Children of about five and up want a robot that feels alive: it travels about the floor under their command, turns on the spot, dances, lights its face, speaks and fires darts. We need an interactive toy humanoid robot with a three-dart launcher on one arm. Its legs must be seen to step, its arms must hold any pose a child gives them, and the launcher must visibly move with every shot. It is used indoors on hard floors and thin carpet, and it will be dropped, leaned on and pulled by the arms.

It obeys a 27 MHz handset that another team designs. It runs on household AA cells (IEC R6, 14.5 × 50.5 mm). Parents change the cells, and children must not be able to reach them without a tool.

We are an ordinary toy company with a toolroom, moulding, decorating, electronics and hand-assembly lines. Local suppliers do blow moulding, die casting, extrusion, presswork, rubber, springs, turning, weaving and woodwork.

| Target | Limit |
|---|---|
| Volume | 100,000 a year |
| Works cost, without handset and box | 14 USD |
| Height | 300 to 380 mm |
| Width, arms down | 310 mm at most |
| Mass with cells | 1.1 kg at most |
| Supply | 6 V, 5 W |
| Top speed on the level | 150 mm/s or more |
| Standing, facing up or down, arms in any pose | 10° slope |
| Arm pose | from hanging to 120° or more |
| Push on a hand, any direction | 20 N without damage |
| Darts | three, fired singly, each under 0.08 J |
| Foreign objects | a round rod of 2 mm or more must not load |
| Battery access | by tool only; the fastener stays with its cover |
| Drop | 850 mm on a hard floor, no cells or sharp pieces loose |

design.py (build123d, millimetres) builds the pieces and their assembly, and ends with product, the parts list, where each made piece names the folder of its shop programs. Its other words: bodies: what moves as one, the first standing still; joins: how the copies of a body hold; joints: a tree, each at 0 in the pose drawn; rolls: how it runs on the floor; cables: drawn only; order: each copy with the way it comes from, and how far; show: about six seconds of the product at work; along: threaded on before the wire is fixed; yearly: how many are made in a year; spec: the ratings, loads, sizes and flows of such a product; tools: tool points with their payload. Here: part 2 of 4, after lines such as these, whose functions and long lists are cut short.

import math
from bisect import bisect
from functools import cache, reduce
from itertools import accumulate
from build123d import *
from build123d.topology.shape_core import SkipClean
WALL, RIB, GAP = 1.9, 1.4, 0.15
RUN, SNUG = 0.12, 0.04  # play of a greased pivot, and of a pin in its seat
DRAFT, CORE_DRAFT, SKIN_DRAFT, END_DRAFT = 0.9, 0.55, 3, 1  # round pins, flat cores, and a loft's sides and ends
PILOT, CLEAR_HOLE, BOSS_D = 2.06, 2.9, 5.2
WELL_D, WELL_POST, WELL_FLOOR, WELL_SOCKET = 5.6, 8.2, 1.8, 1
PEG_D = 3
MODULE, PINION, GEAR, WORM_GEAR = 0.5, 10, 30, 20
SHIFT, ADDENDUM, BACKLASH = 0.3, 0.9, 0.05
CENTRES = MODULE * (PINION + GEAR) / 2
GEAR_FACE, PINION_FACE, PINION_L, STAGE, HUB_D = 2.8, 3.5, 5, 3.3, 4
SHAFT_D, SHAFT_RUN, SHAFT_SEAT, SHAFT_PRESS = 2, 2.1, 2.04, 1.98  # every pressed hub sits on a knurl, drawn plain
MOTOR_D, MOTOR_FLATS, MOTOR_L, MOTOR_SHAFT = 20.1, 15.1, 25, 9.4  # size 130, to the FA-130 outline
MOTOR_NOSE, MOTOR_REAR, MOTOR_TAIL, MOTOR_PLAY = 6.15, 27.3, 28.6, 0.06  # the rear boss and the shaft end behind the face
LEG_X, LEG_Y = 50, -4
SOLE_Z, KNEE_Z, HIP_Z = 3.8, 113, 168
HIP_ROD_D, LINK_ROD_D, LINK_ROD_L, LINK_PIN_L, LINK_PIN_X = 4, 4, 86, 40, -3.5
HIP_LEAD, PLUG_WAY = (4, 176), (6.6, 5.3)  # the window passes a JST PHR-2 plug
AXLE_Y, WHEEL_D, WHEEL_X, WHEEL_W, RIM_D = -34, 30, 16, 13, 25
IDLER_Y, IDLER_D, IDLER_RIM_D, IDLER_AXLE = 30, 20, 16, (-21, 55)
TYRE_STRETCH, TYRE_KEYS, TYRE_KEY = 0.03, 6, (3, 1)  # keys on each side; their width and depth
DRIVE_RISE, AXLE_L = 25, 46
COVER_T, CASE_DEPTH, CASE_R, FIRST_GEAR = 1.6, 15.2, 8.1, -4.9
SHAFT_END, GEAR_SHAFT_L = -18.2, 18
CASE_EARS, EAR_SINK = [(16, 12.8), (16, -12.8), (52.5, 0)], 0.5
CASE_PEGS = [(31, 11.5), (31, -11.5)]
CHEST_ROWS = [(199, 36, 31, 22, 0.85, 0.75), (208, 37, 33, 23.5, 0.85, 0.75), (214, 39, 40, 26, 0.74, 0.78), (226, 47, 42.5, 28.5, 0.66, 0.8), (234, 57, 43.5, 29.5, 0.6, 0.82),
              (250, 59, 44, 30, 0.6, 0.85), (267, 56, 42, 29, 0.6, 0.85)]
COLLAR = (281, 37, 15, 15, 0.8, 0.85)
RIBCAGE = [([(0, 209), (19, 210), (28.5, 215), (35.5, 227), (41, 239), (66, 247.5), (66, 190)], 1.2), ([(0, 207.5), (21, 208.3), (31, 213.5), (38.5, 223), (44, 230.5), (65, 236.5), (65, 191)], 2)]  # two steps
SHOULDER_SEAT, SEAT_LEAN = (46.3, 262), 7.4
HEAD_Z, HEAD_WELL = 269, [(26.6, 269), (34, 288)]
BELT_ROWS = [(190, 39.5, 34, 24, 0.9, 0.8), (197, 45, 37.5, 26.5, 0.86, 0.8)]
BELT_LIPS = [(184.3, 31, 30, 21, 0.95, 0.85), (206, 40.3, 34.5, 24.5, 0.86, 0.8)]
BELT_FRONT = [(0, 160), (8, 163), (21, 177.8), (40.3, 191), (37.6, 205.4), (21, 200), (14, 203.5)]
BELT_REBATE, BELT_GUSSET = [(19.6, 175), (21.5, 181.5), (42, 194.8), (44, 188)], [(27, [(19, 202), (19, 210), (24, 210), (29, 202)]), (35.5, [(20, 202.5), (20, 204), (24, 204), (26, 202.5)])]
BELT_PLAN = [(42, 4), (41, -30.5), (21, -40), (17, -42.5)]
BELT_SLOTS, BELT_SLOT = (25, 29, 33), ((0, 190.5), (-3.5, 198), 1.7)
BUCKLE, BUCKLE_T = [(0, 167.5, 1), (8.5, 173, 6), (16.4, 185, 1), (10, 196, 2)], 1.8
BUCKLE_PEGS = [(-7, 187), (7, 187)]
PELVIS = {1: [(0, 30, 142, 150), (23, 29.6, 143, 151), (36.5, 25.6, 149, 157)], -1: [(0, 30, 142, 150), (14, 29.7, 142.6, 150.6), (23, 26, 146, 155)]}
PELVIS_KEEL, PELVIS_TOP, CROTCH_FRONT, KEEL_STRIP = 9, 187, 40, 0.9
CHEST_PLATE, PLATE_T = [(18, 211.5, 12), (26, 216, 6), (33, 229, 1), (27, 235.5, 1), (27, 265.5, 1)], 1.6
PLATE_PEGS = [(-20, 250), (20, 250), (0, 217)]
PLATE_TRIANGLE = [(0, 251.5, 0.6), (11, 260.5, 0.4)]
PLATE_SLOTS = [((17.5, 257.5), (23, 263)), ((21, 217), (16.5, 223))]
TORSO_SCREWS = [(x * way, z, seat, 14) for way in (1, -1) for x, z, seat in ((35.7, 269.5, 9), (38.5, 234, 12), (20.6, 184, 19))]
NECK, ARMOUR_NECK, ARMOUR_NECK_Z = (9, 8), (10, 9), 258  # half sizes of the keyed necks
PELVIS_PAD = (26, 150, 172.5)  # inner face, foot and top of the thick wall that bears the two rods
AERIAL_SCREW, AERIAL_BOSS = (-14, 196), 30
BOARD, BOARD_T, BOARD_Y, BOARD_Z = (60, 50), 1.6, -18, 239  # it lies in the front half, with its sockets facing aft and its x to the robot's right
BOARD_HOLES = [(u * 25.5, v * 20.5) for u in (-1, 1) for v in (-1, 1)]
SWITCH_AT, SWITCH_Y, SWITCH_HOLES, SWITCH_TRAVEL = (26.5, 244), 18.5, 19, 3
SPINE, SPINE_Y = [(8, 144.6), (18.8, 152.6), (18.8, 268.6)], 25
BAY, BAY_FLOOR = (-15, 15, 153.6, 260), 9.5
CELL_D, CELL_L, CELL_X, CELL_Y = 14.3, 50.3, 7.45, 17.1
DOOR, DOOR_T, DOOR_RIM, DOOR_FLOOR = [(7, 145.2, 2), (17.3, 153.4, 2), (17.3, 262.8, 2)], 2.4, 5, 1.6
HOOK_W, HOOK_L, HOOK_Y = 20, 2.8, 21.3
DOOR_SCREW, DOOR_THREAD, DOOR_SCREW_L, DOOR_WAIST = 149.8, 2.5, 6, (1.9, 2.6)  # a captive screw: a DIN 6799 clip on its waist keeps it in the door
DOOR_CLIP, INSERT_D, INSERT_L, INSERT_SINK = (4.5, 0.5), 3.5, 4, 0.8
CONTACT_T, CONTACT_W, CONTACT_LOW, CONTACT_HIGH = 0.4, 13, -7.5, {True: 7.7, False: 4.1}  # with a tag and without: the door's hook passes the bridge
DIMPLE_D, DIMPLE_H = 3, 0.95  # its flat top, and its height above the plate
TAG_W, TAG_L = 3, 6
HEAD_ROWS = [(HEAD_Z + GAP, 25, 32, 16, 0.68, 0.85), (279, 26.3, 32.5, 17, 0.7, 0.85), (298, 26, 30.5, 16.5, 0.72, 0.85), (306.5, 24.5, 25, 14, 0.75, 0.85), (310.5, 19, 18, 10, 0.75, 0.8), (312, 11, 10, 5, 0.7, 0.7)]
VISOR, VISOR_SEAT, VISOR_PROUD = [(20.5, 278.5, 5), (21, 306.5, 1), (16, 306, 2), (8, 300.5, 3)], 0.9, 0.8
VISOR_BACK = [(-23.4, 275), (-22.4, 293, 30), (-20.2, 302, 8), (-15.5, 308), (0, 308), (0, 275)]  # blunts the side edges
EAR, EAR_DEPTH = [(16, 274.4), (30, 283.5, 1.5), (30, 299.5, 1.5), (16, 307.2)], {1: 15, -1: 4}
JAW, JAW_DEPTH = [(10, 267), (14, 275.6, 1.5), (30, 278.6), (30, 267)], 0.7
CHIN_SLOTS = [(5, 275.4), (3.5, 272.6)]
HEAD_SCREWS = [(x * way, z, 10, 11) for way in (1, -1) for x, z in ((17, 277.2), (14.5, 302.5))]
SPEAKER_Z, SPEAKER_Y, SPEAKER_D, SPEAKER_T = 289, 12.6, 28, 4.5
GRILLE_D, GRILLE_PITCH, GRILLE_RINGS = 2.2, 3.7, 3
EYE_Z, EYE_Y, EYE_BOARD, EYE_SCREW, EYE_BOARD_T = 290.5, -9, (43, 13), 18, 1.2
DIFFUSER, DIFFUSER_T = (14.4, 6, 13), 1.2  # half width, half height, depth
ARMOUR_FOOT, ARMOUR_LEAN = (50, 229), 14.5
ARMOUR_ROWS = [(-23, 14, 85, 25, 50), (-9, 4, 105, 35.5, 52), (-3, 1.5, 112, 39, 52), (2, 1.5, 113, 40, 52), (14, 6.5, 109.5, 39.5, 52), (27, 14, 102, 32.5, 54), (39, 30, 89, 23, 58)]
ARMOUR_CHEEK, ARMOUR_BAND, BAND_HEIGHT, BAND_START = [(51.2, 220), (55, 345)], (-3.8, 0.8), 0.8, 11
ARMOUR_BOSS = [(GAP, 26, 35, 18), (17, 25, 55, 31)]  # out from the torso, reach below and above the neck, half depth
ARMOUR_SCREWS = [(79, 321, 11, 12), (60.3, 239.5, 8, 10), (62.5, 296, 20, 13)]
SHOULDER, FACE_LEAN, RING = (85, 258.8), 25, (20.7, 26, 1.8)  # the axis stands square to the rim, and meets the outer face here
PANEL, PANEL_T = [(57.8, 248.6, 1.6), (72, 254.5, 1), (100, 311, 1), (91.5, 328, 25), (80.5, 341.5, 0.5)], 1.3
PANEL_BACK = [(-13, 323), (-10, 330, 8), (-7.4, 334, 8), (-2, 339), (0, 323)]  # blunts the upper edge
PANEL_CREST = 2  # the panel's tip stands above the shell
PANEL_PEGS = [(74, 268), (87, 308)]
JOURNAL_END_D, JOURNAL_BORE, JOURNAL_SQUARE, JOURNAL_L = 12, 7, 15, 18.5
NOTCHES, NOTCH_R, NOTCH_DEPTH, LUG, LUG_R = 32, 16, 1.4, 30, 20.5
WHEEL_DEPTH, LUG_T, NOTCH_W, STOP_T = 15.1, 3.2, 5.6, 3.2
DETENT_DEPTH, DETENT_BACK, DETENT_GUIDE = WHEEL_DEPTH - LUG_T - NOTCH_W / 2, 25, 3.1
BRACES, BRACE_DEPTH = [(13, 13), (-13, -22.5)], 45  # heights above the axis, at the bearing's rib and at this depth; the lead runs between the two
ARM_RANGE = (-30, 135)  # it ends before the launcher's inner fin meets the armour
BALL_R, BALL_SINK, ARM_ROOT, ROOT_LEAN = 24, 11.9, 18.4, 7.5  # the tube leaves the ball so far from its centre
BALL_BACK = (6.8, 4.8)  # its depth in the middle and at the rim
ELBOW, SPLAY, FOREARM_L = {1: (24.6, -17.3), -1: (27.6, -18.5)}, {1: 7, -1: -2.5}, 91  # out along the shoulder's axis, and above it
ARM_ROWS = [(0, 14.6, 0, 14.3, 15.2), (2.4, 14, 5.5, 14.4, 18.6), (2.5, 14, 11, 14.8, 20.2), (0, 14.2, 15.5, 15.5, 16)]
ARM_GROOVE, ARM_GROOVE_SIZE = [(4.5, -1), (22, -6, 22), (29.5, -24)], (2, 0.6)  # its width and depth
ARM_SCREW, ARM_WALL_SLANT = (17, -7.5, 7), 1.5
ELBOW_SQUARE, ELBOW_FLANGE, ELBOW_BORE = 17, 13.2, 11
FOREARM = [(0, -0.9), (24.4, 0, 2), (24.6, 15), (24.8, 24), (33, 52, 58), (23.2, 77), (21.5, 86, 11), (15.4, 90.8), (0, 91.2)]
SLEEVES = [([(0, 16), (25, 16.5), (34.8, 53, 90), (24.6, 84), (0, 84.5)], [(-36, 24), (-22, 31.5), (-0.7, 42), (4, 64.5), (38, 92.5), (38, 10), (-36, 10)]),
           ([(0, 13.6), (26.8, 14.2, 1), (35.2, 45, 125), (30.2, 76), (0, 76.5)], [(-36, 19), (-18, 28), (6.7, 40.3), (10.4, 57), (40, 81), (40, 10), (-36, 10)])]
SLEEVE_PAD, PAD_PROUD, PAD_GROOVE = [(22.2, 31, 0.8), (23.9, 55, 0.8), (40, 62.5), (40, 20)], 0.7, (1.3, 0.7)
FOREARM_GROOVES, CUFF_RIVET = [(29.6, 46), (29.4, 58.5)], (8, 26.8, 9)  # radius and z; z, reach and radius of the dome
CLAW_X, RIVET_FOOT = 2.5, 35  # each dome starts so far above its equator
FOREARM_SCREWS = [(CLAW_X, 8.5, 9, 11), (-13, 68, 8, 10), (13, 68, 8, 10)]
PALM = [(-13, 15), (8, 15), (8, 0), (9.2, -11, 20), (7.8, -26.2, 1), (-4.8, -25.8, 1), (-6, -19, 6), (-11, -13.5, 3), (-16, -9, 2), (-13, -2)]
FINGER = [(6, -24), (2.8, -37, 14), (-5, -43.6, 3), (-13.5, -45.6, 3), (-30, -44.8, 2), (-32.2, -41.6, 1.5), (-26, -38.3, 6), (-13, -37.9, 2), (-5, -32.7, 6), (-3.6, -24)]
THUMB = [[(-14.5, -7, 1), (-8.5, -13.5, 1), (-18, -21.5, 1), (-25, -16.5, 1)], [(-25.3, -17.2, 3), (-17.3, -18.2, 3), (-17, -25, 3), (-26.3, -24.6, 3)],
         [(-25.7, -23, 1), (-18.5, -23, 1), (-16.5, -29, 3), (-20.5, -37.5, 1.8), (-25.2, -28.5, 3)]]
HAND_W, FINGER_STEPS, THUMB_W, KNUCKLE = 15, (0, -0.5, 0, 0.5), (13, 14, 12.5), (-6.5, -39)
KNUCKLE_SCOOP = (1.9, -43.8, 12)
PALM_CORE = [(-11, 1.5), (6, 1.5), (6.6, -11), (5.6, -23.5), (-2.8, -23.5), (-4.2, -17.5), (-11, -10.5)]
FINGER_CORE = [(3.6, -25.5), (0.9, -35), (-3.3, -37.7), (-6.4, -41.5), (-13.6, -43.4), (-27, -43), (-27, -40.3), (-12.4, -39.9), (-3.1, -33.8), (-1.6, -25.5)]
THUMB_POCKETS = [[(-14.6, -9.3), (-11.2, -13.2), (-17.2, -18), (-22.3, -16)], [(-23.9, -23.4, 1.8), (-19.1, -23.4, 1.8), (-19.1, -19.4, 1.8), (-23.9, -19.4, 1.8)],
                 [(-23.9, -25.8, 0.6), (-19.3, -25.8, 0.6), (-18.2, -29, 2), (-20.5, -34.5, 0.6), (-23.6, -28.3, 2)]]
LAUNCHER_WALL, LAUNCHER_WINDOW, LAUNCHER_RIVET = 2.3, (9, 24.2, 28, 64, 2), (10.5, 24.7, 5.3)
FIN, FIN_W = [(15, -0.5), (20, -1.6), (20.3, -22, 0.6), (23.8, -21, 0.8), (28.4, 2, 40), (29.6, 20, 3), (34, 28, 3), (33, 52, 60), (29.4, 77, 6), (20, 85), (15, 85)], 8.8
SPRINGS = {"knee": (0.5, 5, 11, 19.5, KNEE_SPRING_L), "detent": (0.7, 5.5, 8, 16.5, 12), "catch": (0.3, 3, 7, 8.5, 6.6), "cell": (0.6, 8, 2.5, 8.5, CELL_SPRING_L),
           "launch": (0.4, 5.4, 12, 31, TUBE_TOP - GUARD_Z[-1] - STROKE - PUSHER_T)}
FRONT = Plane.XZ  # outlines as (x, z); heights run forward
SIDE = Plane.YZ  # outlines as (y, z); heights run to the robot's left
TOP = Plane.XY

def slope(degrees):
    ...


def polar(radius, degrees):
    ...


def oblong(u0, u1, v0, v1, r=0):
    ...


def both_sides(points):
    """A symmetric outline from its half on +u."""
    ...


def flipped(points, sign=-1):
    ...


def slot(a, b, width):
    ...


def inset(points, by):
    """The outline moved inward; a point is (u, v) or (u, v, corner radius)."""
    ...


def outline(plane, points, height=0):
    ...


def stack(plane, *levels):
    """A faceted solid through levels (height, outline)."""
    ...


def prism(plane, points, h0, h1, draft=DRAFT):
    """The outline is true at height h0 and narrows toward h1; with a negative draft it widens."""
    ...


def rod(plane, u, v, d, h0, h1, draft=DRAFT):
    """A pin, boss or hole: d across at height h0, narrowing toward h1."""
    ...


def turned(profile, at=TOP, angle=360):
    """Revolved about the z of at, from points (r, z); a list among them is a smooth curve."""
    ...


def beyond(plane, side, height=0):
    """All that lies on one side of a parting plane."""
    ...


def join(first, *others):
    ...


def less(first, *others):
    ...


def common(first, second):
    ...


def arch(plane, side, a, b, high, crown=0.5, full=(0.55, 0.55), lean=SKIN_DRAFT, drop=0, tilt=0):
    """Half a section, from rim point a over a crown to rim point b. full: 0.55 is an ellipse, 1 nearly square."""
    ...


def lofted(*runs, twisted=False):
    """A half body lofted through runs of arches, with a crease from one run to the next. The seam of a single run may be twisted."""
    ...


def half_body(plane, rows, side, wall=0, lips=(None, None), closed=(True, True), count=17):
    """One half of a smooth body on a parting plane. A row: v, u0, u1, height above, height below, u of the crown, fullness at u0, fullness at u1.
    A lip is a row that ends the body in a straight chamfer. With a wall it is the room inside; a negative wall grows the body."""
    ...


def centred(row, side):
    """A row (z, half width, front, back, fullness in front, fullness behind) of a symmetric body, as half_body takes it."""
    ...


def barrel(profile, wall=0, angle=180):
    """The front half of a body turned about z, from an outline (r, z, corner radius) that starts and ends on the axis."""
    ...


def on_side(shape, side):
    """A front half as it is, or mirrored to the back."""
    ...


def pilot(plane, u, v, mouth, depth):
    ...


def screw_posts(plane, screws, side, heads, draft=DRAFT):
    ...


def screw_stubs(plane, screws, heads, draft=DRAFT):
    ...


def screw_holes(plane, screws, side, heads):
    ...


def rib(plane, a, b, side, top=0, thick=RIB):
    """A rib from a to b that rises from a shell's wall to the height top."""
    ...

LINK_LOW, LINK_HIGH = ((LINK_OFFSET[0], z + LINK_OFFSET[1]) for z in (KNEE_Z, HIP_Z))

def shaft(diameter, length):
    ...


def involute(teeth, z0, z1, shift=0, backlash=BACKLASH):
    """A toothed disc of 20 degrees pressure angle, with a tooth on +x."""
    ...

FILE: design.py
def dish(inner, outer, floor, top):
    """A ring-shaped pocket that cores a wheel out to its web."""
    draft = abs(top - floor) * slope(1)
    return turned([(inner + draft, floor), (outer - draft, floor), (outer, top), (inner, top)])


def make_motor_pinion():
    with BuildPart() as gear:
        add(involute(PINION, 0, PINION_L, SHIFT))
        Cylinder(SHAFT_PRESS / 2, 12, mode=Mode.SUBTRACT)
    return gear.part


def make_compound_gear():
    with BuildPart() as gear:
        add([involute(GEAR, 0, GEAR_FACE, -SHIFT), involute(PINION, -PINION_FACE, 0, SHIFT), rod(TOP, 0, 0, HUB_D, GEAR_FACE, GEAR_FACE + 0.25, 0)])
        add(dish(2.2, 5.4, 1.5, GEAR_FACE), mode=Mode.SUBTRACT)
        add(rod(TOP, 0, 0, SHAFT_RUN, -PINION_FACE, GEAR_FACE + 1, -CORE_DRAFT), mode=Mode.SUBTRACT)
    return gear.part


AXLE_GEAR_Z = FIRST_GEAR - 3 * STAGE


def make_axle_gear():
    hub = -COVER_T - 0.3 - AXLE_GEAR_Z
    with BuildPart() as gear:
        add([involute(GEAR, 0, GEAR_FACE, -SHIFT), rod(TOP, 0, 0, HUB_D + 0.1, GEAR_FACE, hub, CORE_DRAFT)])
        add(dish(2.2, 5.4, 1.5, GEAR_FACE), mode=Mode.SUBTRACT)
        add([rod(TOP, 0, 0, SHAFT_PRESS, 0, 6, 0), rod(TOP, 0, 0, SHAFT_D + 0.02, 6, hub + 0.1, -CORE_DRAFT)], mode=Mode.SUBTRACT)
    return gear.part


AXLE_KNURLS = [(3.5, 9), (AXLE_L - 6, AXLE_L)]
IDLER_KNURL = [WHEEL_X - IDLER_AXLE[0] + share * (WHEEL_W - 1) for share in (0.5, 1)]


def make_knurled_axle():
    return shaft(SHAFT_D, AXLE_L)


def make_idler_axle():
    return shaft(SHAFT_D, IDLER_AXLE[1])


def make_gear_pin():
    return shaft(SHAFT_D, GEAR_SHAFT_L)


def tyre_keys(rim_d, draft):
    """They stand on alternate sides and end in the middle, so that the tyre can neither turn on its rim nor walk off it."""
    (wide, deep), r, width = TYRE_KEY, rim_d / 2, WHEEL_W - 1
    return [prism(TOP, oblong(r - deep, r + 0.3, -wide / 2, wide / 2), width / 2, k % 2 * width, draft).rotate(Axis.Z, 180 * k / TYRE_KEYS) for k in range(2 * TYRE_KEYS)]


def wheel(diameter):
    """Rim, web and hub; the axle is pressed into the hub's outer half."""
    r, width = diameter / 2, WHEEL_W - 1
    lean = width * slope(DRAFT) / 2
    with BuildPart() as part:
        add(turned([(0, 0), (r - lean - 0.4, 0), (r - lean, 0.4), (r, width / 2), (r - lean, width - 0.4), (r - lean - 0.4, width), (0, width)]))
        add([dish(2.6, r - 2.3, width / 2 - 0.9, 0), dish(2.6, r - 2.3, width / 2 + 0.9, width), *tyre_keys(diameter, -DRAFT)], mode=Mode.SUBTRACT)
        add([rod(TOP, 0, 0, SHAFT_PRESS, width / 2, width, 0), rod(TOP, 0, 0, SHAFT_D + 0.02, width / 2, -0.1, -2)], mode=Mode.SUBTRACT)
    return part.part


def make_drive_wheel():
    return wheel(RIM_D)


def make_idle_wheel():
    return wheel(IDLER_RIM_D)


def tyre_on(rim_d, diameter):
    """Its bore is drawn as moulded, before it is stretched on to the rim."""
    bore = rim_d / 2 * (1 - TYRE_STRETCH)
    with BuildPart() as tyre:
        with BuildSketch(Plane.XZ):
            with Locations((bore, 0)):
                Rectangle(diameter / 2 - bore, WHEEL_W - 1, align=Align.MIN)
        revolve(axis=Axis.Z)
        fillet(tyre.edges().filter_by(GeomType.CIRCLE).sort_by(SortBy.RADIUS)[-2:], 0.8)
        add(tyre_keys(rim_d, DRAFT))
    return tyre.part


def make_tyre():
    return tyre_on(RIM_D, WHEEL_D)


def make_idle_tyre():
    """It keeps the standing foot from slewing while the other one steps."""
    return tyre_on(IDLER_RIM_D, IDLER_D)


def case_outline(grow):
    r = CASE_R + grow
    return oblong(-r, 4 * CENTRES + 5 + grow, -r, r, r - 0.5)


def case_flange():
    """The plate that case and cover share, with its three screw ears."""
    (u, v), _, (end, _) = CASE_EARS
    half = [(-CASE_R - 1.3, CASE_R + 1.3, CASE_R + 0.8), (u - 7, CASE_R + 1.3, 2), (u - 3, v + 3.2, 3), (u + 3, v + 3.2, 3), (u + 6, v + 1.6, 3), (4 * CENTRES + 6, v + 1.6, 4), (end + 3.2, 3, 3)]
    return [*half, *((p[0], -p[1], p[2]) for p in reversed(half))]


def make_gear_case():
    floor = -CASE_DEPTH
    with BuildPart() as case:
        add([prism(TOP, case_flange(), -COVER_T, -2 * COVER_T, 0), prism(TOP, case_outline(1.4), -COVER_T, floor - COVER_T, CORE_DRAFT)])
        add([rod(TOP, k * CENTRES, 0, 4.8, floor - COVER_T, SHAFT_END - 1.2, 2) for k in range(4)])
        add(prism(TOP, case_outline(0.1), -COVER_T, floor, CORE_DRAFT), mode=Mode.SUBTRACT)
        add([rod(TOP, k * CENTRES, 0, HUB_D + 0.1, floor, floor + (k - 1) * STAGE, CORE_DRAFT) for k in (2, 3)])
        add([rod(TOP, k * CENTRES, 0, SHAFT_SEAT, SHAFT_END, floor + 1, 0) for k in (1, 2, 3)] + [rod(TOP, 0, 0, SHAFT_RUN + 0.05, SHAFT_END - 0.15, floor + 1, 0)], mode=Mode.SUBTRACT)
        add([rod(TOP, k * CENTRES, 0, SHAFT_SEAT, floor + 1, 0, -CORE_DRAFT) for k in (2, 3)], mode=Mode.SUBTRACT)
        add([rod(TOP, *p, CLEAR_HOLE, 0, -4, 0) for p in CASE_EARS] + [rod(TOP, *p, 2.1, 0, -4, 0) for p in CASE_PEGS], mode=Mode.SUBTRACT)
    return case.part


def motor_section(grow, z0, z1, draft=0):
    """The can of a 130 motor: round, with flats that face x."""
    return common(rod(TOP, 0, 0, MOTOR_D + 2 * grow, z0, z1, draft), prism(TOP, oblong(-MOTOR_FLATS / 2 - grow, MOTOR_FLATS / 2 + grow, -15, 15), z0, z1, draft))


def make_gear_cover():
    """Its two sleeves keep the slower gears in their tracks, and the strip on its back shuts the pins in."""
    motor = Pos(4 * CENTRES, 0, 0)
    with BuildPart() as cover:
        add([prism(TOP, case_flange(), -COVER_T, 0, 0), rod(TOP, 0, 0, 5.8, 0, WHEEL_X - 0.6), motor * motor_section(1.35, 0, 12, CORE_DRAFT)])
        add([prism(TOP, oblong(2, 3 * CENTRES + 2, -2.2, 2.2), 0, 1.2), *(rod(TOP, *p, 2, -COVER_T, -2 * COVER_T - 0.4, 3) for p in CASE_PEGS)])
        add([rod(TOP, k * CENTRES, 0, HUB_D + 0.1, -COVER_T, -COVER_T - (3 - k) * STAGE, CORE_DRAFT) for k in (1, 2)])
        add([motor * motor_section(MOTOR_PLAY, 0, 13, -CORE_DRAFT), rod(TOP, 4 * CENTRES, 0, MOTOR_NOSE + 2 * MOTOR_PLAY, -2, 1, 0)], mode=Mode.SUBTRACT)
        add([rod(TOP, 0, 0, 3.2, -COVER_T - 0.1, WHEEL_X - 4), rod(TOP, 0, 0, SHAFT_RUN + 0.05, WHEEL_X - 5, WHEEL_X, 0)], mode=Mode.SUBTRACT)
        add([rod(TOP, k * CENTRES, 0, SHAFT_SEAT, 0, -CASE_DEPTH, -0.5) for k in (1, 2, 3)], mode=Mode.SUBTRACT)
        add([rod(TOP, *p, across, floor, 1, 0) for p in CASE_EARS for across, floor in ((CLEAR_HOLE, -2), (6.8, -EAR_SINK))], mode=Mode.SUBTRACT)
    return cover.part


# ---------------------------------------------------------------- torso; side 1 is the front half


def on_seat(z, out=0):
    """A point of the face on which the shoulder armour sits."""
    return SHOULDER_SEAT[0] + out - (z - SHOULDER_SEAT[1]) * slope(SEAT_LEAN), z


def chest_body(side, wall=0):
    return half_body(FRONT, [centred(r, side) for r in CHEST_ROWS], side, wall, (None, centred(COLLAR, side)), count=19)


def belt_front(wall=0):
    return common(prism(FRONT, inset(both_sides(BELT_FRONT), wall), -0.3 * bool(wall), 50, 1), belt_plan(wall))


def belt_plan(wall=0):
    return prism(TOP, inset(both_sides(BELT_PLAN), wall), 150, 215, 0)


@cache
def torso_form(side, wall=0):
    """The torso's skin, or with a wall its room."""
    start = -0.5 * bool(wall)
    steps = [(RIBCAGE[0][0], RIBCAGE[-1][1])] if wall else RIBCAGE
    ribcage = [less(prism(FRONT, inset(both_sides(points), -wall), -side, side * 50, -2), chest_body(side, wall + deep)) for points, deep in steps]
    flanks = [prism(FRONT, inset(flipped([on_seat(222), on_seat(290), (80, 290), (80, 222)], way), -wall), -side, side * 50, -1) for way in (1, -1)]
    head_well = prism(FRONT, inset(both_sides(HEAD_WELL), -wall), -side, side * 50, -1)
    chest = less(reduce(less, ribcage, chest_body(side, wall)), *flanks, head_well)
    belt = half_body(FRONT, [centred(r, side) for r in BELT_ROWS], side, wall, [centred(r, side) for r in BELT_LIPS], count=2)
    last = PELVIS[side][-1][0]
    levels = [(side * (h - wall * (h == last) - 0.4 * wall * (0 < h < last) + start * (h == 0)), inset(both_sides([(PELVIS_KEEL, keel), (w, flank), (w - h / 40, PELVIS_TOP + 2 * WALL * bool(wall) - h / 40)]), wall * (0.7 if h == last else 1))) for h, w, keel, flank in PELVIS[side]]
    parts = [belt, stack(FRONT, *levels)]
    if side > 0:
        parts += [belt_front(wall), prism(FRONT, inset(oblong(-10.5, 10.5, 148.5, 172), wall + 0.4), 34.2 - wall, CROTCH_FRONT - wall, 20)]
    else:
        parts.append(prism(FRONT, inset(both_sides(SPINE), wall), -0.2, wall - SPINE_Y, 1.5))
    if not wall:
        parts.append(stack(FRONT, *((side * max(h - 0.5, 0), oblong(h / 60 - PELVIS_KEEL, PELVIS_KEEL - h / 60, keel - KEEL_STRIP, keel + 1)) for h, _, keel, _ in PELVIS[side])))
        parts += [stack(FRONT, *((h, flipped(points, way)) for h, points in BELT_GUSSET)) for way in (1, -1) if side > 0]
    return reduce(join, parts, chest)


def cell_rib(x, reach, root):
    """It runs beside the cells, and ends so far behind their axes."""
    return prism(FRONT, oblong(x - 0.6, x + 0.6, BAY[2] + 8, BAY[3] - 8), -CELL_Y - reach, -root, -1)


def bay_pocket(grow=0):
    """The cells' room with the slots for the contacts; with grow, the block that holds it."""
    x0, x1, z0, z1 = BAY
    if grow:
        return prism(FRONT, oblong(x0 - grow, x1 + grow, z0 - grow, DOOR[-1][1]), grow - BAY_FLOOR, -40, -CORE_DRAFT)
    edge, lip = CELL_X + CONTACT_W / 2 + 0.05, CELL_X + CONTACT_W / 2 - 1.4
    half = [(0, z0 + 2.1), (2.3, z0 + 2.1), (2.3, z0 + 1), (0.9, z0 + 1), (0.9, z0), (edge, z0), (edge, z0 + 1), (lip, z0 + 1), (lip, z0 + 2.1), (x1, z0 + 2.1),
            (x1, z1 - 2.1), (lip, z1 - 2.1), (lip, z1 - 1), (edge, z1 - 1), (edge, z1)]
    return less(prism(FRONT, both_sides(half[1:]), -BAY_FLOOR, -SPINE_Y - 1, -CORE_DRAFT), cell_rib(0, -2.3, BAY_FLOOR - 1))


def hook_slot():
    return prism(FRONT, oblong(-HOOK_W / 2 - 0.3, HOOK_W / 2 + 0.3, BAY[3] - 1, DOOR[-1][1] + 0.5), -HOOK_Y, -SPINE_Y - 5, -3)


def door_seat():
    """The flat for the door, where the back is rounder than the spine."""
    return prism(FRONT, inset(both_sides(DOOR), -0.3), -SPINE_Y, -40, -3)


def neck_holes(side):
    head = prism(FRONT, oblong(-NECK[0] - GAP, NECK[0] + GAP, HEAD_Z - 3, HEAD_Z + 1), -side, side * (NECK[1] + GAP), 3)
    low, high = ARMOUR_NECK_Z - ARMOUR_NECK[0] - GAP, ARMOUR_NECK_Z + ARMOUR_NECK[0] + GAP
    arms = [prism(FRONT, flipped([on_seat(low, -3.5), on_seat(low, 2), on_seat(high, 2), on_seat(high, -3.5)], way), -side, side * (ARMOUR_NECK[1] + GAP), 3) for way in (1, -1)]
    return [head, *arms]


ROD_SLOTS = [(HIP_Z, -LEG_Y, HIP_ROD_D), (LINK_HIGH[1], -LEG_Y - LINK_HIGH[0], LINK_ROD_D)]  # z, depth, diameter
SWITCH_SCREWS = [(SWITCH_AT[0], SWITCH_AT[1] + way * SWITCH_HOLES / 2) for way in (1, -1)]
BOARD_SCREWS = [(-x, BOARD_Z + z) for x, z in BOARD_HOLES]


def pelvis_slots():
    """The two rods lie at the ends of these slots."""
    slots = []
    for z, deep, d in ROD_SLOTS:
        end, half = deep + d / 2 + SNUG, d / 2
        mouth = half + (end + 1) * slope(CORE_DRAFT)
        slots.append(prism(SIDE, [(1, z - mouth), (1, z + mouth), (-end, z + half, 0.48 * d), (-end, z - half, 0.48 * d)], -32, 32, 0))
    return slots


def lead_notches():
    return [rod(SIDE, 0, HIP_LEAD[1], 5.5, way * 27, way * 31, 0) for way in (1, -1)]


@cache
def make_torso_front():
    bosses, (face, foot, top) = [(AERIAL_SCREW, AERIAL_BOSS, 9), *((p, -BOARD_Y, 14 if p[1] > BOARD_Z else 7.5) for p in BOARD_SCREWS)], PELVIS_PAD
    posts = [*screw_posts(FRONT, TORSO_SCREWS, 1, -1), *(rod(FRONT, *p, BOSS_D, mouth, 60, -DRAFT) for p, mouth, _ in bosses),
             *(prism(FRONT, flipped(oblong(face, face + 6, foot - 3, top), way), -1, 60, -CORE_DRAFT) for way in (1, -1))]
    slots = [prism(FRONT, flipped(slot((x + BELT_SLOT[0][0], BELT_SLOT[0][1]), (x + BELT_SLOT[1][0], BELT_SLOT[1][1]), BELT_SLOT[2]), way), 30, 45, 0) for x in BELT_SLOTS for way in (1, -1)]
    with BuildPart() as shell:
        add(torso_form(1))
        add(less(torso_form(1, WALL), *posts), mode=Mode.SUBTRACT)
        add([*screw_holes(FRONT, TORSO_SCREWS, 1, -1), *(pilot(FRONT, *p, mouth, deep) for p, mouth, deep in bosses), *neck_holes(1), *pelvis_slots(), *lead_notches()], mode=Mode.SUBTRACT)
        add([*(less(s, belt_plan(0.7)) for s in slots), *(less(prism(FRONT, flipped(BELT_REBATE, way), 29, 45, 0), belt_plan(0.8)) for way in (1, -1))], mode=Mode.SUBTRACT)
        add([prism(FRONT, inset(both_sides(BUCKLE), -0.6), -BELT_PLAN[-1][1] - 0.6, 50, 0)], mode=Mode.SUBTRACT)
        add([rod(FRONT, *p, PEG_D + 0.1, 33, 50, 0) for p in (*PLATE_PEGS, *BUCKLE_PEGS)], mode=Mode.SUBTRACT)
    return shell.part


@cache
def make_torso_back():
    seat = INSERT_SINK - SPINE_Y
    posts = [*screw_posts(FRONT, TORSO_SCREWS, -1, -1), bay_pocket(2), rod(FRONT, 0, DOOR_SCREW, 2 * INSERT_D, seat + INSERT_L + 2, -40, -DRAFT), *(rod(FRONT, *p, BOSS_D, -SWITCH_Y, -60, -DRAFT) for p in SWITCH_SCREWS)]
    insert = [rod(FRONT, 0, DOOR_SCREW, DOOR_CLIP[0] + 0.8, -SPINE_Y, seat, 0), rod(FRONT, 0, DOOR_SCREW, INSERT_D, seat, seat + INSERT_L + 0.5, CORE_DRAFT)]
    fingers = [prism(FRONT, oblong(way * 28.1, way * 29.7, z - d / 2, z + d / 2), 0, deep - d / 2 - SNUG, CORE_DRAFT) for z, deep, d in ROD_SLOTS for way in (1, -1)]
    tags = [prism(FRONT, oblong(x - TAG_W / 2 - 0.3, x + TAG_W / 2 + 0.3, BAY[2] + 0.02, BAY[2] + 0.98), -BAY_FLOOR - 0.5, -5, 0) for x in (CELL_X, -CELL_X)]
    knob = prism(FRONT, oblong(SWITCH_AT[0] - 2.3, SWITCH_AT[0] + 2.3, SWITCH_AT[1] - 2.3 - SWITCH_TRAVEL / 2, SWITCH_AT[1] + 2.3 + SWITCH_TRAVEL / 2, 0.5), -SWITCH_Y - 2, -40, 0)
    with BuildPart() as shell:
        add(less(torso_form(-1), door_seat()))
        add(less(torso_back_room(WALL), *posts), mode=Mode.SUBTRACT)
        add([*screw_stubs(FRONT, TORSO_SCREWS, -1), *fingers])
        add([bay_pocket(), hook_slot(), *tags, knob, *insert], mode=Mode.SUBTRACT)
        add([*screw_holes(FRONT, TORSO_SCREWS, -1, -1), *(pilot(FRONT, *p, -SWITCH_Y, -8.2) for p in SWITCH_SCREWS), *neck_holes(-1), *lead_notches()], mode=Mode.SUBTRACT)
    return shell.part


def torso_back_room(wall):
    return less(torso_form(-1, wall), prism(FRONT, inset(both_sides(DOOR), -0.3 - wall), wall - SPINE_Y, -40, -3))


def chest_plate_blank():
    return common(chest_body(1, -0.08 - PLATE_T), prism(FRONT, both_sides(CHEST_PLATE), 25, 50, 0))


def plate_slots():
    return [prism(FRONT, flipped(slot(a, b, 1.8), way), 25, 50, 0) for a, b in PLATE_SLOTS for way in (1, -1)]


def make_chest_plate():
    """Its back is relieved, so that it lies on its rim."""
    pegs = [rod(FRONT, *p, PEG_D, 20, 60, 0) for p in PLATE_PEGS]
    relief = less(prism(FRONT, inset(both_sides([p[:2] for p in CHEST_PLATE]), 1.8), 25, 50, 0), *(rod(FRONT, *p, PEG_D + 2, 20, 60, 0) for p in PLATE_PEGS))
    with BuildPart() as plate:
        add([chest_plate_blank(), common(prism(FRONT, both_sides(PLATE_TRIANGLE), 25, 50, 0), chest_body(1, -0.8 - PLATE_T))])
        add(less(chest_body(1, -0.08), *pegs), mode=Mode.SUBTRACT)
        add(chest_body(1, WALL + 0.6), mode=Mode.SUBTRACT)
        add(common(relief, chest_body(1, -0.45)), mode=Mode.SUBTRACT)
        add(plate_slots(), mode=Mode.SUBTRACT)
    return plate.part


BUCKLE_AT = Plane((0, BELT_PLAN[-1][1] + 0.55, 0), x_dir=(1, 0, 0), z_dir=(0, -1, 0))


def make_belt_buckle():
    with BuildPart() as buckle:
        add(prism(TOP, both_sides(BUCKLE), 0, BUCKLE_T, 15))
        add([rod(TOP, *p, PEG_D, 0, -2.5, 1) for p in BUCKLE_PEGS])
    return buckle.part

def make_battery_door():
    """It hooks under the back's wall and swings shut; three ribs inside and one outside bear the cells at 170 g."""
    inner, top, half = -SPINE_Y, DOOR[-1][1], HOOK_W / 2
    ribs = [prism(FRONT, oblong(-0.75, 0.75, DOOR_SCREW, top), inner - DOOR_RIM, inner, -2), rod(FRONT, 0, DOOR_SCREW, WELL_POST, inner - DOOR_RIM, inner, -2)]
    tray = less(prism(FRONT, inset(both_sides(DOOR), 2.4), inner - DOOR_T, inner - DOOR_RIM, -2), *ribs)
    with BuildPart() as door:
        add(prism(FRONT, both_sides(DOOR), inner, inner - DOOR_RIM, 10))
        add(tray, mode=Mode.SUBTRACT)
        add([prism(FRONT, oblong(-half, half, top - 2.4, top - 0.05), inner, -HOOK_Y - GAP, CORE_DRAFT), prism(FRONT, oblong(-half + 0.1, half - 0.1, top - 1, top + HOOK_L), WALL - SPINE_Y + 0.05, -HOOK_Y - GAP, 0)])
        add([cell_rib(0, 2.5, -inner), *(cell_rib(way * (BAY[1] - 0.75), 3.8, -inner) for way in (1, -1))])
        add([rod(FRONT, 0, DOOR_SCREW, CLEAR_HOLE, inner, inner - DOOR_FLOOR, 0), rod(FRONT, 0, DOOR_SCREW, WELL_D - 0.2, inner - DOOR_FLOOR, inner - DOOR_RIM, -DRAFT)], mode=Mode.SUBTRACT)
    return door.part


def dimple(x, face):
    """What the embossing punch raises on one face of a contact: a flat top on walls of 45 degrees."""
    top, foot, rim = DIMPLE_D / 2, DIMPLE_D / 2 + DIMPLE_H, DIMPLE_D / 2 + DIMPLE_H + CONTACT_T
    section = [(0, -CONTACT_T), (rim, -CONTACT_T), (rim, 0), (foot, 0, CONTACT_T), (top, DIMPLE_H, CONTACT_T), (0, DIMPLE_H)]
    return Pos(x, 0, face) * Solid.revolve(Face(outline(Plane.XZ, section)), 360, Axis.Z)


def contact(centres, tag):
    """A plate with an embossed dimple for each row of cells; at a minus pole a coil spring stands round it."""
    with BuildPart() as part:
        add(prism(TOP, contact_outline(max(centres) + CONTACT_W / 2, tag), 0, CONTACT_T, 0))
        add([dimple(x, CONTACT_T) for x in centres])
        add([dimple(x, 0) for x in centres], mode=Mode.SUBTRACT)
        if tag:
            add(rod(TOP, 0, CONTACT_LOW - TAG_L + 1.8, 1.3, -1, 1, 0), mode=Mode.SUBTRACT)
    return part.part


def contact_outline(half, tag):
    return both_sides([(TAG_W / 2, CONTACT_LOW - TAG_L, 0.6), (TAG_W / 2, CONTACT_LOW, 0.2)][:2 * tag] + [(half, CONTACT_LOW, 0.6), (half, CONTACT_HIGH[tag], 0.6)])


def make_end_contact():
    return contact([0], True)


def make_bridge_contact():
    return contact([-CELL_X, CELL_X], False)


def bare_board(size, thickness, holes):
    with BuildPart() as board:
        with BuildSketch():
            Rectangle(*size)
            with Locations(*holes):
                Circle(2.7 / 2, mode=Mode.SUBTRACT)
        extrude(amount=thickness)
    return board.part


def make_main_board():
    return bare_board(BOARD, BOARD_T, BOARD_HOLES)


def make_eye_board():
    return bare_board(EYE_BOARD, EYE_BOARD_T, [(EYE_SCREW, 0), (-EYE_SCREW, 0)])


# ---------------------------------------------------------------- head


def head_body(side, wall=0):
    return half_body(FRONT, [centred(r, side) for r in HEAD_ROWS], side, wall)


def keyed_neck(side, half, depth, wall, place):
    """A flanged rectangular neck through the torso's wall, or with a wall its way for the leads; place(across, inward) gives its points."""
    if wall:
        return [prism(FRONT, [place(u, v) for u, v in both_sides([(half - wall - 0.3, -WALL - 1), (half - wall - 0.3, 2 * WALL + 1)])], -side * 0.5, side * (depth - wall), 3)]
    return [prism(FRONT, [place(u, v) for u, v in both_sides([(half, -1.2), (half, WALL + 1)])], 0, side * depth, 3),
            prism(FRONT, [place(u, v) for u, v in both_sides([(half + 2.5, WALL + 0.15), (half + 2.5, 2 * WALL + 0.15)])], 0, side * (depth + 2.5), 1)]


@cache
def head_form(side, wall=0):
    ears = [prism(FRONT, inset(flipped(EAR, way), wall), -side * 0.4 * bool(wall), side * (EAR_DEPTH[side] - wall), 3) for way in (1, -1)]
    return join(head_body(side, wall), *ears, *keyed_neck(side, *NECK, wall, lambda u, v: (u, HEAD_Z - v)))


def visor_outline(by=0):
    return prism(FRONT, inset(both_sides(VISOR), by), 8, 40, 0)


def visor_window():
    return prism(FRONT, inset(both_sides([(18, 281.5, 4), (18, 298, 3)]), 0), 12, 40, 0)


def jaw_floor():
    return half_body(FRONT, [centred(r, 1) for r in HEAD_ROWS], 1, JAW_DEPTH, closed=(False, True))


@cache
def make_head_front():
    reliefs = [*(prism(FRONT, flipped(JAW, way), 9, 40, -1) for way in (1, -1)), *(prism(FRONT, slot((-w, z), (w, z), 1.4), 19, 41, 0) for w, z in CHIN_SLOTS)]
    with BuildPart() as shell:
        add(head_form(1))
        add([less(relief, jaw_floor()) for relief in reliefs], mode=Mode.SUBTRACT)
        add(less(head_form(1, WALL), *screw_posts(FRONT, HEAD_SCREWS, 1, -1)), mode=Mode.SUBTRACT)
        add(less(visor_outline(), head_body(1, VISOR_SEAT)), mode=Mode.SUBTRACT)
        add([visor_window(), *screw_holes(FRONT, HEAD_SCREWS, 1, -1)], mode=Mode.SUBTRACT)
    return shell.part


@cache
def make_head_back():
    """The speaker's rim lies in a ring behind a grille."""
    eyes = [(way * EYE_SCREW, EYE_Z) for way in (1, -1)]
    ring = rod(FRONT, 0, SPEAKER_Z, SPEAKER_D + 3, 2.2 - SPEAKER_Y, -30, -DRAFT)
    webs = [rib(FRONT, (x, z), (x / 2, (z + SPEAKER_Z) / 2), -1, SPEAKER_Y - 2.2, 6) for x, z, *_ in HEAD_SCREWS]
    seat = less(join(ring, *webs), rod(FRONT, 0, SPEAKER_Z, SPEAKER_D + 0.2, -SPEAKER_Y, 0, -DRAFT), rod(FRONT, 0, SPEAKER_Z, SPEAKER_D - 2, 0, -31))
    grille = [(0, 0), *(polar(n * GRILLE_PITCH, 60 * k / n) for n in range(1, GRILLE_RINGS + 1) for k in range(6 * n))]
    with BuildPart() as shell:
        add(head_form(-1))
        add(less(head_form(-1, WALL), seat, *screw_posts(FRONT, HEAD_SCREWS, -1, -1, 1.5), *(rod(FRONT, *p, BOSS_D, -EYE_Y, -30, -DRAFT) for p in eyes)), mode=Mode.SUBTRACT)
        add([*screw_stubs(FRONT, HEAD_SCREWS, -1, 1.5), *(rod(FRONT, *p, BOSS_D, -EYE_Y, 0, -DRAFT) for p in eyes)])
        add([*screw_holes(FRONT, HEAD_SCREWS, -1, -1), *(pilot(FRONT, *p, -EYE_Y, -17) for p in eyes)], mode=Mode.SUBTRACT)
        add([rod(FRONT, x, SPEAKER_Z + z, GRILLE_D, -SPEAKER_Y, -20, 0) for x, z in grille], mode=Mode.SUBTRACT)
    return shell.part


def make_visor():
    with BuildPart() as visor:
        add(common(head_body(1, -VISOR_PROUD), visor_outline(0.12)))
        add([head_body(1, VISOR_SEAT - 0.06), prism(SIDE, VISOR_BACK, -30, 30, 0)], mode=Mode.SUBTRACT)
    return visor.part


def diffuser_form(wall=0):
    w, h, deep = DIFFUSER
    bow = Solid.make_cylinder(40 - wall, 40, Plane((0, -20, deep - 40), z_dir=(0, 1, 0)))
    return common(prism(TOP, inset(oblong(-w, w, -h, h, 2.5), wall), -wall, deep + 1, 3), bow)


def make_eye_diffuser():
    """A milky hood that spreads the two lamps into a band."""
    with BuildPart() as hood:
        with BuildSketch():
            SlotCenterToCenter(2 * EYE_SCREW, 7)
            with Locations((EYE_SCREW, 0), (-EYE_SCREW, 0)):
                Circle(CLEAR_HOLE / 2, mode=Mode.SUBTRACT)
        extrude(amount=DIFFUSER_T)
        add(diffuser_form())
        add(diffuser_form(DIFFUSER_T), mode=Mode.SUBTRACT)
    return hood.part


# ---------------------------------------------------------------- shoulder armour, drawn for the left


def leaning(at, lean):
    """A plane on the seam, with u downward and v outward; its top leans outward."""
    up, out = polar(1, lean)
    return Plane((at[0], 0, at[1]), x_dir=(-out, 0, -up), z_dir=FRONT.z_dir)


DETENT_SEAT = DETENT_BACK + SPRINGS["detent"][-1]
RIM, SEAT = leaning(ARMOUR_FOOT, ARMOUR_LEAN), leaning(SHOULDER_SEAT, -SEAT_LEAN)
INWARD, FACE = (leaning(SHOULDER, lean + 180) for lean in (ARMOUR_LEAN, FACE_LEAN))  # u upward, v inward
SOCKET = Plane(INWARD.origin, x_dir=INWARD.x_dir, z_dir=-INWARD.y_dir)  # z out along the shoulder's axis, y forward
RING_AT = Plane(SOCKET.offset(-BALL_SINK).origin, x_dir=FACE.x_dir, z_dir=-FACE.y_dir).offset(polar(BALL_SINK, FACE_LEAN - ARMOUR_LEAN)[0])


@cache
def lens(wall=0, crest=0):
    return half_body(RIM, [(v, -top - crest * (v < 10), -foot, deep, deep, -crown, 0.52, 0.58) for v, foot, top, deep, crown in ARMOUR_ROWS], 1, wall)


def ball(at, grow=0, deeper=0, angle=360):
    """The shoulder's ball, cut off behind in a flat cone."""
    r, (middle, rim) = BALL_R + grow, (depth + grow + deeper for depth in BALL_BACK)
    start = math.degrees(math.asin((BALL_SINK - rim) / r))
    arc = [(u, v - BALL_SINK) for u, v in (polar(r, start), polar(r, 45))]
    return turned([(0, -middle), [*arc, (0, r - BALL_SINK)]], at, angle)


def socket_hole():
    """The ball runs in it, and can't pass outward."""
    return join(ball(SOCKET, GAP, 1.5), rod(RING_AT, 0, 0, 2 * RING[0], -1, 6, 0))


@cache
def armour_form(wall=0):
    """The skin of the front half, or with a wall its room."""
    face = prism(FACE, oblong(-60, 90, -40, wall), -1, 50, -1)
    cheek = prism(FRONT, inset([*ARMOUR_CHEEK, *((20, z) for _, z in ARMOUR_CHEEK[::-1])], -wall), -1, 50, -1)
    boss = half_body(SEAT, [(v, -above, below, deep, deep, (below - above) / 2, 0.55, 0.55) for v, below, above, deep in ARMOUR_BOSS], 1, wall, closed=(True, False), count=2)
    body = lens(wall) if wall else join(lens(), common(lens(-BAND_HEIGHT), prism(RIM, oblong(-130, -BAND_START, *ARMOUR_BAND), 0, 50, 1)))
    form = join(join(less(body, face, cheek), boss), *keyed_neck(1, *ARMOUR_NECK, wall, lambda u, v: on_seat(ARMOUR_NECK_Z + u, -v)))
    inner, outer, high = RING
    return form if wall else join(form, turned([(0, -1.2), (outer + 0.3, -1.2), (outer - 0.8, high - 0.3), (inner - 1, high), (0, high)], RING_AT, 180))


def spring_pocket(lead_in=0):
    """The outline of the detent spring's seat with its two cheeks."""
    mouth, seat, back, half = DETENT_SEAT - 2, DETENT_SEAT + lead_in, DETENT_SEAT + 1.6, SPRINGS["detent"][1] / 2 + 0.25
    cheek = [(back, half + 1.6), (mouth, half + 1.6), (mouth, half + lead_in), (seat, half + lead_in)]
    return [(u, DETENT_DEPTH + v) for u, v in (*cheek, *((u, -v) for u, v in reversed(cheek)))]


@cache
def armour_half(side):
    """Inside are the journal's second bearing, braced to the inner wall against the notched wheel's thrust, and the detent's guide; in front also the arm's two stops, and the spring's pocket, which rises past the seam to a lead-in."""
    bearing = WHEEL_DEPTH + 0.4
    ribs = [rib(INWARD, (1 - LUG_R, bearing + RIB / 2), (LUG_R + 1, bearing + RIB / 2), side), rib(INWARD, (NOTCH_R + 2, DETENT_DEPTH), (DETENT_SEAT + side * RIB / 2, DETENT_DEPTH), side, DETENT_GUIDE)]
    ribs += [rib(INWARD, (start, bearing + RIB / 2), (end, BRACE_DEPTH), side, 1) for start, end in BRACES]
    x, z, post, _ = ARMOUR_SCREWS[-1]
    ribs += [rib(FRONT, (x, z), end, side, post + WELL_SOCKET + 1 if side > 0 else 1) for end in ((x - 12, z), (x, z + 45))]
    if side > 0:
        near, far, clear = WHEEL_DEPTH - LUG_T + 0.2, bearing + RIB / 2, NOTCH_R + 0.6
        lower_stop = prism(INWARD, oblong(-clear, -clear - STOP_T, near, far), 0, 60, -CORE_DRAFT)
        past_lug = beyond(INWARD, 1).rotate(Axis(SOCKET.origin, SOCKET.z_dir), 180 - LUG + ARM_RANGE[0] - ARM_RANGE[1])
        ribs += [prism(INWARD, oblong(clear, clear + STOP_T, near, far), -1, 60, -CORE_DRAFT), common(lower_stop, past_lug), prism(INWARD, spring_pocket(), 0, 60, -CORE_DRAFT)]
    with BuildPart() as shell:
        add(on_side(armour_form(), side))
        add(less(on_side(armour_form(WALL), side), *ribs, *screw_posts(FRONT, ARMOUR_SCREWS, side, -1)), mode=Mode.SUBTRACT)
        if side < 0:
            add(screw_stubs(FRONT, ARMOUR_SCREWS, -1))
        else:
            levels = ((0, 0), (DETENT_GUIDE, 0), (DETENT_GUIDE + 1.5, 0.4))
            add(stack(INWARD, *((-h, inset(spring_pocket(lead_in), h * slope(CORE_DRAFT))) for h, lead_in in levels)))
        add(socket_hole(), mode=Mode.SUBTRACT)
        add([rod(SOCKET, 0, 0, JOURNAL_END_D + 2 * GAP, 1 - WHEEL_DEPTH, -JOURNAL_L, 0), *screw_holes(FRONT, ARMOUR_SCREWS, side, -1), *(rod(FRONT, *p, PEG_D + 0.1, 25, 50, 0) for p in PANEL_PEGS if side > 0)], mode=Mode.SUBTRACT)
    return shell.part


def make_left_armour_front():
    return armour_half(1)


def make_left_armour_back():
    return armour_half(-1)


def make_right_armour_front():
    return mirror(armour_half(1), Plane.YZ)


def make_right_armour_back():
    return mirror(armour_half(-1), Plane.YZ)


def panel_outline(by=0):
    return prism(FRONT, inset(PANEL, by - 0.4), 3, 50, 1)


@cache
def make_left_panel():
    pegs = [rod(FRONT, *p, PEG_D, 42, 20) for p in PANEL_PEGS]
    with BuildPart() as panel:
        add(common(lens(-PANEL_T, PANEL_CREST), panel_outline()))
        add(less(lens(-0.08), *pegs), mode=Mode.SUBTRACT)
        add([lens(WALL + 0.3), prism(SIDE, PANEL_BACK, 70, 110, 0)], mode=Mode.SUBTRACT)
    return panel.part


def make_right_panel():
    return mirror(make_left_panel(), Plane.YZ)


def diamond(flats):
    return [polar(flats / math.sqrt(2), 90 * k) for k in range(4)]


def make_detent_wheel():
    """It holds the upper arm's halves together, and its lug meets the stops."""
    root, top = NOTCH_R - NOTCH_DEPTH, LUG_T + NOTCH_W
    mouth = 45 - math.degrees(math.asin(root / NOTCH_R / math.sqrt(2)))
    teeth = [polar(r, 360 * k / NOTCHES + turn) for k in range(NOTCHES) for r, turn in ((NOTCH_R, -mouth), (root, 0), (NOTCH_R, mouth))]
    flats = JOURNAL_SQUARE / 2 + 0.04
    pocket = common(rod(TOP, 0, 0, 2 * root - 2.8, top, 2.2), prism(TOP, oblong(flats + 1.7, root, -flats + 0.3, flats - 0.3), top, 2.2))
    with BuildPart() as notched:
        add([prism(TOP, teeth, LUG_T, top, 0), rod(TOP, 0, 0, 2 * NOTCH_R + 0.4, LUG_T, 0)])
        add(prism(TOP, [polar(r, way * LUG / 2) for r, way in ((root, -1), (LUG_R, -1), (LUG_R, 1), (root, 1))], 0, LUG_T, 0))
        add(prism(TOP, oblong(-flats, flats, -flats, flats), 0, top, -CORE_DRAFT), mode=Mode.SUBTRACT)
        add([pocket.rotate(Axis.Z, 90 * k) for k in range(4)], mode=Mode.SUBTRACT)
    return notched.part


def make_detent():
    """Its z is the distance from the shoulder's axis; its grooves ride on the ribs of both armour halves."""
    root, body, wide, thick = NOTCH_R - NOTCH_DEPTH + 0.02, NOTCH_R + 1.6, DETENT_GUIDE - GAP, NOTCH_W / 2 - 0.4
    groove = RIB / 2 + GAP
    section = [(wide + 2, thick), (wide + 2, groove), (wide, groove), (wide, -groove), (wide + 2, -groove), (wide + 2, -thick)]
    with BuildPart() as detent:
        add(prism(TOP, both_sides(section), DETENT_BACK, body, CORE_DRAFT))
        add(prism(FRONT, [(0, root, 0.6), (2.4, root + 2.4), (2.4, body), (-2.4, body), (-2.4, root + 2.4)], 0.2 - thick, thick - 0.2, 0))
        add(rod(TOP, 0, 0, 3.8, DETENT_BACK, DETENT_BACK + 3, 6))
    return detent.part


# ---------------------------------------------------------------- upper arms, drawn hanging on the left, with x out along the shoulder's axis

JOURNAL = Plane((0, 0, 0), x_dir=(0, 0, 1), z_dir=(1, 0, 0))
FOREARM_WALL = {1: WALL, -1: LAUNCHER_WALL}
ELBOW_BACK, ARM_TILT = ARM_ROWS[-1][2], slope(END_DRAFT)
ARM_SCREW_AT, ARM_SCREWS = FRONT.offset(-ARM_SCREW[2]), [(*ARM_SCREW[:2], 3, 7.5)]


def arm_sections(hand):
    """Planes on the seam from the ball to the elbow, with u across the tube and v back along it."""
    root = Vector(*polar(ARM_ROOT, -ROOT_LEAN)) - Vector(BALL_SINK, 0)
    chord, first, last = Vector(*ELBOW[hand]) - root, 90 - ROOT_LEAN, ARMOUR_LEAN + SPLAY[hand]
    planes = []
    for k, (out, _, back, *_) in enumerate(ARM_ROWS):
        share = k / (len(ARM_ROWS) - 1)
        middle, (c, s) = root + chord * share + chord.normalized().rotate(Axis.Z, 90) * out, polar(1, first + (last - first) * share)
        planes.append(Plane((middle.X, back, middle.Y), x_dir=(c, 0, s), z_dir=FRONT.z_dir))
    return planes


def forearm_plane(hand):
    elbow = arm_sections(hand)[-1]
    return Plane(elbow.origin, x_dir=elbow.x_dir, z_dir=elbow.y_dir).offset(-FOREARM_L - 0.25)


def arm_tube(hand, side, wall=0, ends=(0, 0)):
    """The tube sweeps outward, down and back. With a wall it is the room inside; ends moves its first and last section toward the ball."""
    shifts = [ends[0], *[0] * (len(ARM_ROWS) - 2), ends[1]]
    return lofted([arch(plane, side, (wall - half, v), (half - wall, v), depths[side < 0] - ARM_WALL_SLANT * wall, drop=wall, tilt=ARM_TILT)
                   for plane, (_, half, _, *depths), v in zip(arm_sections(hand), ARM_ROWS, shifts)], twisted=True)


def past_end(section, side, way):
    """All that lies beyond an end of the tube."""
    return beyond(Plane(section.origin, x_dir=section.x_dir, z_dir=section.y_dir - section.z_dir * (side * ARM_TILT)), way)


def arm_skin(hand, side):
    (root, *_, elbow), neck, under = arm_sections(hand), forearm_plane(hand), FOREARM_L - FOREARM_WALL[hand]
    r = JOURNAL_END_D / 2
    end = turned([(0, -JOURNAL_L), (r - 0.3, -JOURNAL_L), (r, 0.3 - JOURNAL_L), (r, 1 - WHEEL_DEPTH), (0, 1 - WHEEL_DEPTH)], JOURNAL)
    key = common(prism(JOURNAL, diamond(JOURNAL_SQUARE), 0, -JOURNAL_L, 0), turned([(0, 1), (2 * r, 1), (2 * r, 0.6 - WHEEL_DEPTH), (0, -0.8 - WHEEL_DEPTH)], JOURNAL))
    upper = join(ball(JOURNAL), key, end)
    lower = join(turned([(0, under - 2.7), (ELBOW_FLANGE, under - 2.2), (ELBOW_FLANGE, under - 0.3), (0, under + 0.1)], neck), prism(neck, diamond(ELBOW_SQUARE), under - 1, FOREARM_L + 2, 0))
    tube = arm_tube(hand, side)
    if side > 0:
        wide, deep = ARM_GROOVE_SIZE
        band = [(x + way * wide / 3, z + way * wide / 2, *radius) for way in (1, -1) for x, z, *radius in ARM_GROOVE[::way]]
        tube = less(tube, less(prism(FRONT, band, -ELBOW_BACK, 30, -CORE_DRAFT), arm_tube(hand, side, deep / ARM_WALL_SLANT, (0.3, -0.3))))
    return join(tube, *(common(common(part, beyond(plane, side)), past_end(plane, side, way)) for part, plane, way in ((upper, root, 1), (lower, elbow, -1))))


def arm_rooms(hand, side, thin=0):
    """The hollow ball with its journal, the tube, and the way through the elbow."""
    hollow = join(ball(JOURNAL, thin - WALL), rod(JOURNAL, 0, 0, JOURNAL_BORE + 2 * thin, 0, -JOURNAL_L - 1, 0))
    return [hollow, arm_tube(hand, side, WALL - thin, (WALL + thin, WALL - thin)), rod(forearm_plane(hand), 0, 0, ELBOW_BORE + 2 * thin, FOREARM_L - 6, FOREARM_L + WALL + 1, 0)]


def arm_half(hand, side):
    hollow, tube, way = arm_rooms(hand, side)
    posts = screw_posts(ARM_SCREW_AT, ARM_SCREWS, side, -1, 2 * DRAFT)
    with BuildPart() as shell:
        add(arm_skin(hand, side))
        for room in (less(tube, *posts), hollow, way):
            add(room, mode=Mode.SUBTRACT)
        if side < 0:
            add(common(*posts, beyond(ARM_SCREW_AT, 1, -6)))
        add(screw_holes(ARM_SCREW_AT, ARM_SCREWS, side, -1), mode=Mode.SUBTRACT)
    return shell.part


def make_left_arm_front():
    return arm_half(1, 1)


def make_left_arm_back():
    return arm_half(1, -1)


def make_right_arm_front():
    return mirror(arm_half(-1, 1), Plane.YZ)


def make_right_arm_back():
    return mirror(arm_half(-1, -1), Plane.YZ)


# ---------------------------------------------------------------- left forearm and claw


def rivets(size, turns):
    z, reach, radius = size
    dome = [(u, v + reach - radius) for u, v in (polar(radius, rise) for rise in (RIVET_FOOT, 60))]
    cap = turned([(0, dome[0][1]), [*dome, (0, reach)]], Plane((0, 0, z), x_dir=(0, 0, 1), z_dir=(1, 0, 0)))
    return [common(cap.rotate(Axis.Z, -turn), beyond(FRONT, 1)) for turn in turns]


def elbow_hole():
    return prism(TOP, diamond(ELBOW_SQUARE + 0.2), FOREARM_L - 4, FOREARM_L + 2, 0)


def wrist_hole(side):
    return prism(FRONT, oblong(CLAW_X + PALM[0][0] - 0.1, CLAW_X + PALM[1][0] + 0.1, -3, 3), -side, side * (HAND_W + 0.1), CORE_DRAFT)


@cache
def forearm_form(wall=0):
    """The skin of the front half, or with a wall its room."""
    layers = [common(barrel(profile, wall), prism(FRONT, inset(edge, wall), 0, 40, 1)) for profile, edge in SLEEVES]
    form = barrel(FOREARM, wall)
    if not wall:
        outer, (wide, deep) = SLEEVES[-1][0], PAD_GROOVE
        form = join(less(form, *(turned([(r - 0.6, z), (r + 1, z - 1), (r + 1, z + 1)]) for r, z in FOREARM_GROOVES)), *rivets(CUFF_RIVET, (0, 90, 180)))
        layers[-1] = less(layers[-1], less(prism(FRONT, inset(SLEEVE_PAD, -wide), -1, 40, -1), barrel(outer, deep, 360)))
        layers.append(common(barrel(outer, -PAD_PROUD), prism(FRONT, SLEEVE_PAD, 0, 40, 1)))
    for layer in layers:
        form = join(form, layer)
    return form


def forearm_half(side):
    with BuildPart() as shell:
        add(on_side(forearm_form(), side))
        add(less(on_side(forearm_form(WALL), side), *screw_posts(FRONT, FOREARM_SCREWS, side, -1)), mode=Mode.SUBTRACT)
        if side < 0:
            add(screw_stubs(FRONT, FOREARM_SCREWS, -1))
        add([elbow_hole(), wrist_hole(side), *screw_holes(FRONT, FOREARM_SCREWS, side, -1)], mode=Mode.SUBTRACT)
    return shell.part


def make_forearm_front():
    return forearm_half(1)


def make_forearm_back():
    return forearm_half(-1)


def bevelled(points, h0, h1, bevel=0.5):
    draft = abs(h1 - h0) * slope(DRAFT)
    return stack(FRONT, (h0, inset(points, 0)), (h1 - math.copysign(bevel, h1 - h0), inset(points, draft)), (h1, inset(points, draft + bevel)))


def claw_cores(grow=0):
    """Pockets from behind keep the walls even; the forearm's screw post passes through the wrist."""
    pockets = [PALM_CORE, FINGER_CORE, oblong(-11.2, -6.6, 3.3, 13)]
    wrist = rod(FRONT, 0, FOREARM_SCREWS[0][1], WELL_POST + 1.2 + 2 * grow, -HAND_W - 1, HAND_W + 0.2 - grow)
    return [*(prism(FRONT, inset(points, -grow), -HAND_W - 1, HAND_W - 2.2, CORE_DRAFT) for points in pockets), wrist]


def make_claw():
    """The fingers are stepped, not grooved, so that the mould needs no slides."""
    half = HAND_W / 2 - 0.2
    spans = [(half, 2 * half), (0, half), (0, -half), (-half, -2 * half)]
    with BuildPart() as claw:
        add([bevelled(PALM, 0, side * HAND_W, 0.7) for side in (1, -1)])
        for (h0, h1), step in zip(spans, FINGER_STEPS):
            add(bevelled(inset(FINGER, step + 0.25 * (abs(h0) > 0)), h0, h1, 0.3))
        for link, wide in zip(THUMB, THUMB_W):
            add(bevelled(link, 0, wide))
        add(rod(FRONT, *KNUCKLE, 5, 2 * half, 2 * half + 0.8, 45))
        add([*(prism(FRONT, pocket, WALL, HAND_W + 0.3, -CORE_DRAFT) for pocket in THUMB_POCKETS), *(rod(FRONT, *KNUCKLE_SCOOP, 0, side * HAND_W, -DRAFT) for side in (1, -1))], mode=Mode.SUBTRACT)
        add(claw_cores(), mode=Mode.SUBTRACT)
    return claw.part


# ---------------------------------------------------------------- launcher shell


def fin_slab(wall=0, reach=40):
    half = FIN_W / 2 + 0.3 - wall
    return prism(FRONT, oblong(-half, half, -30, 90), 0, reach, CORE_DRAFT)
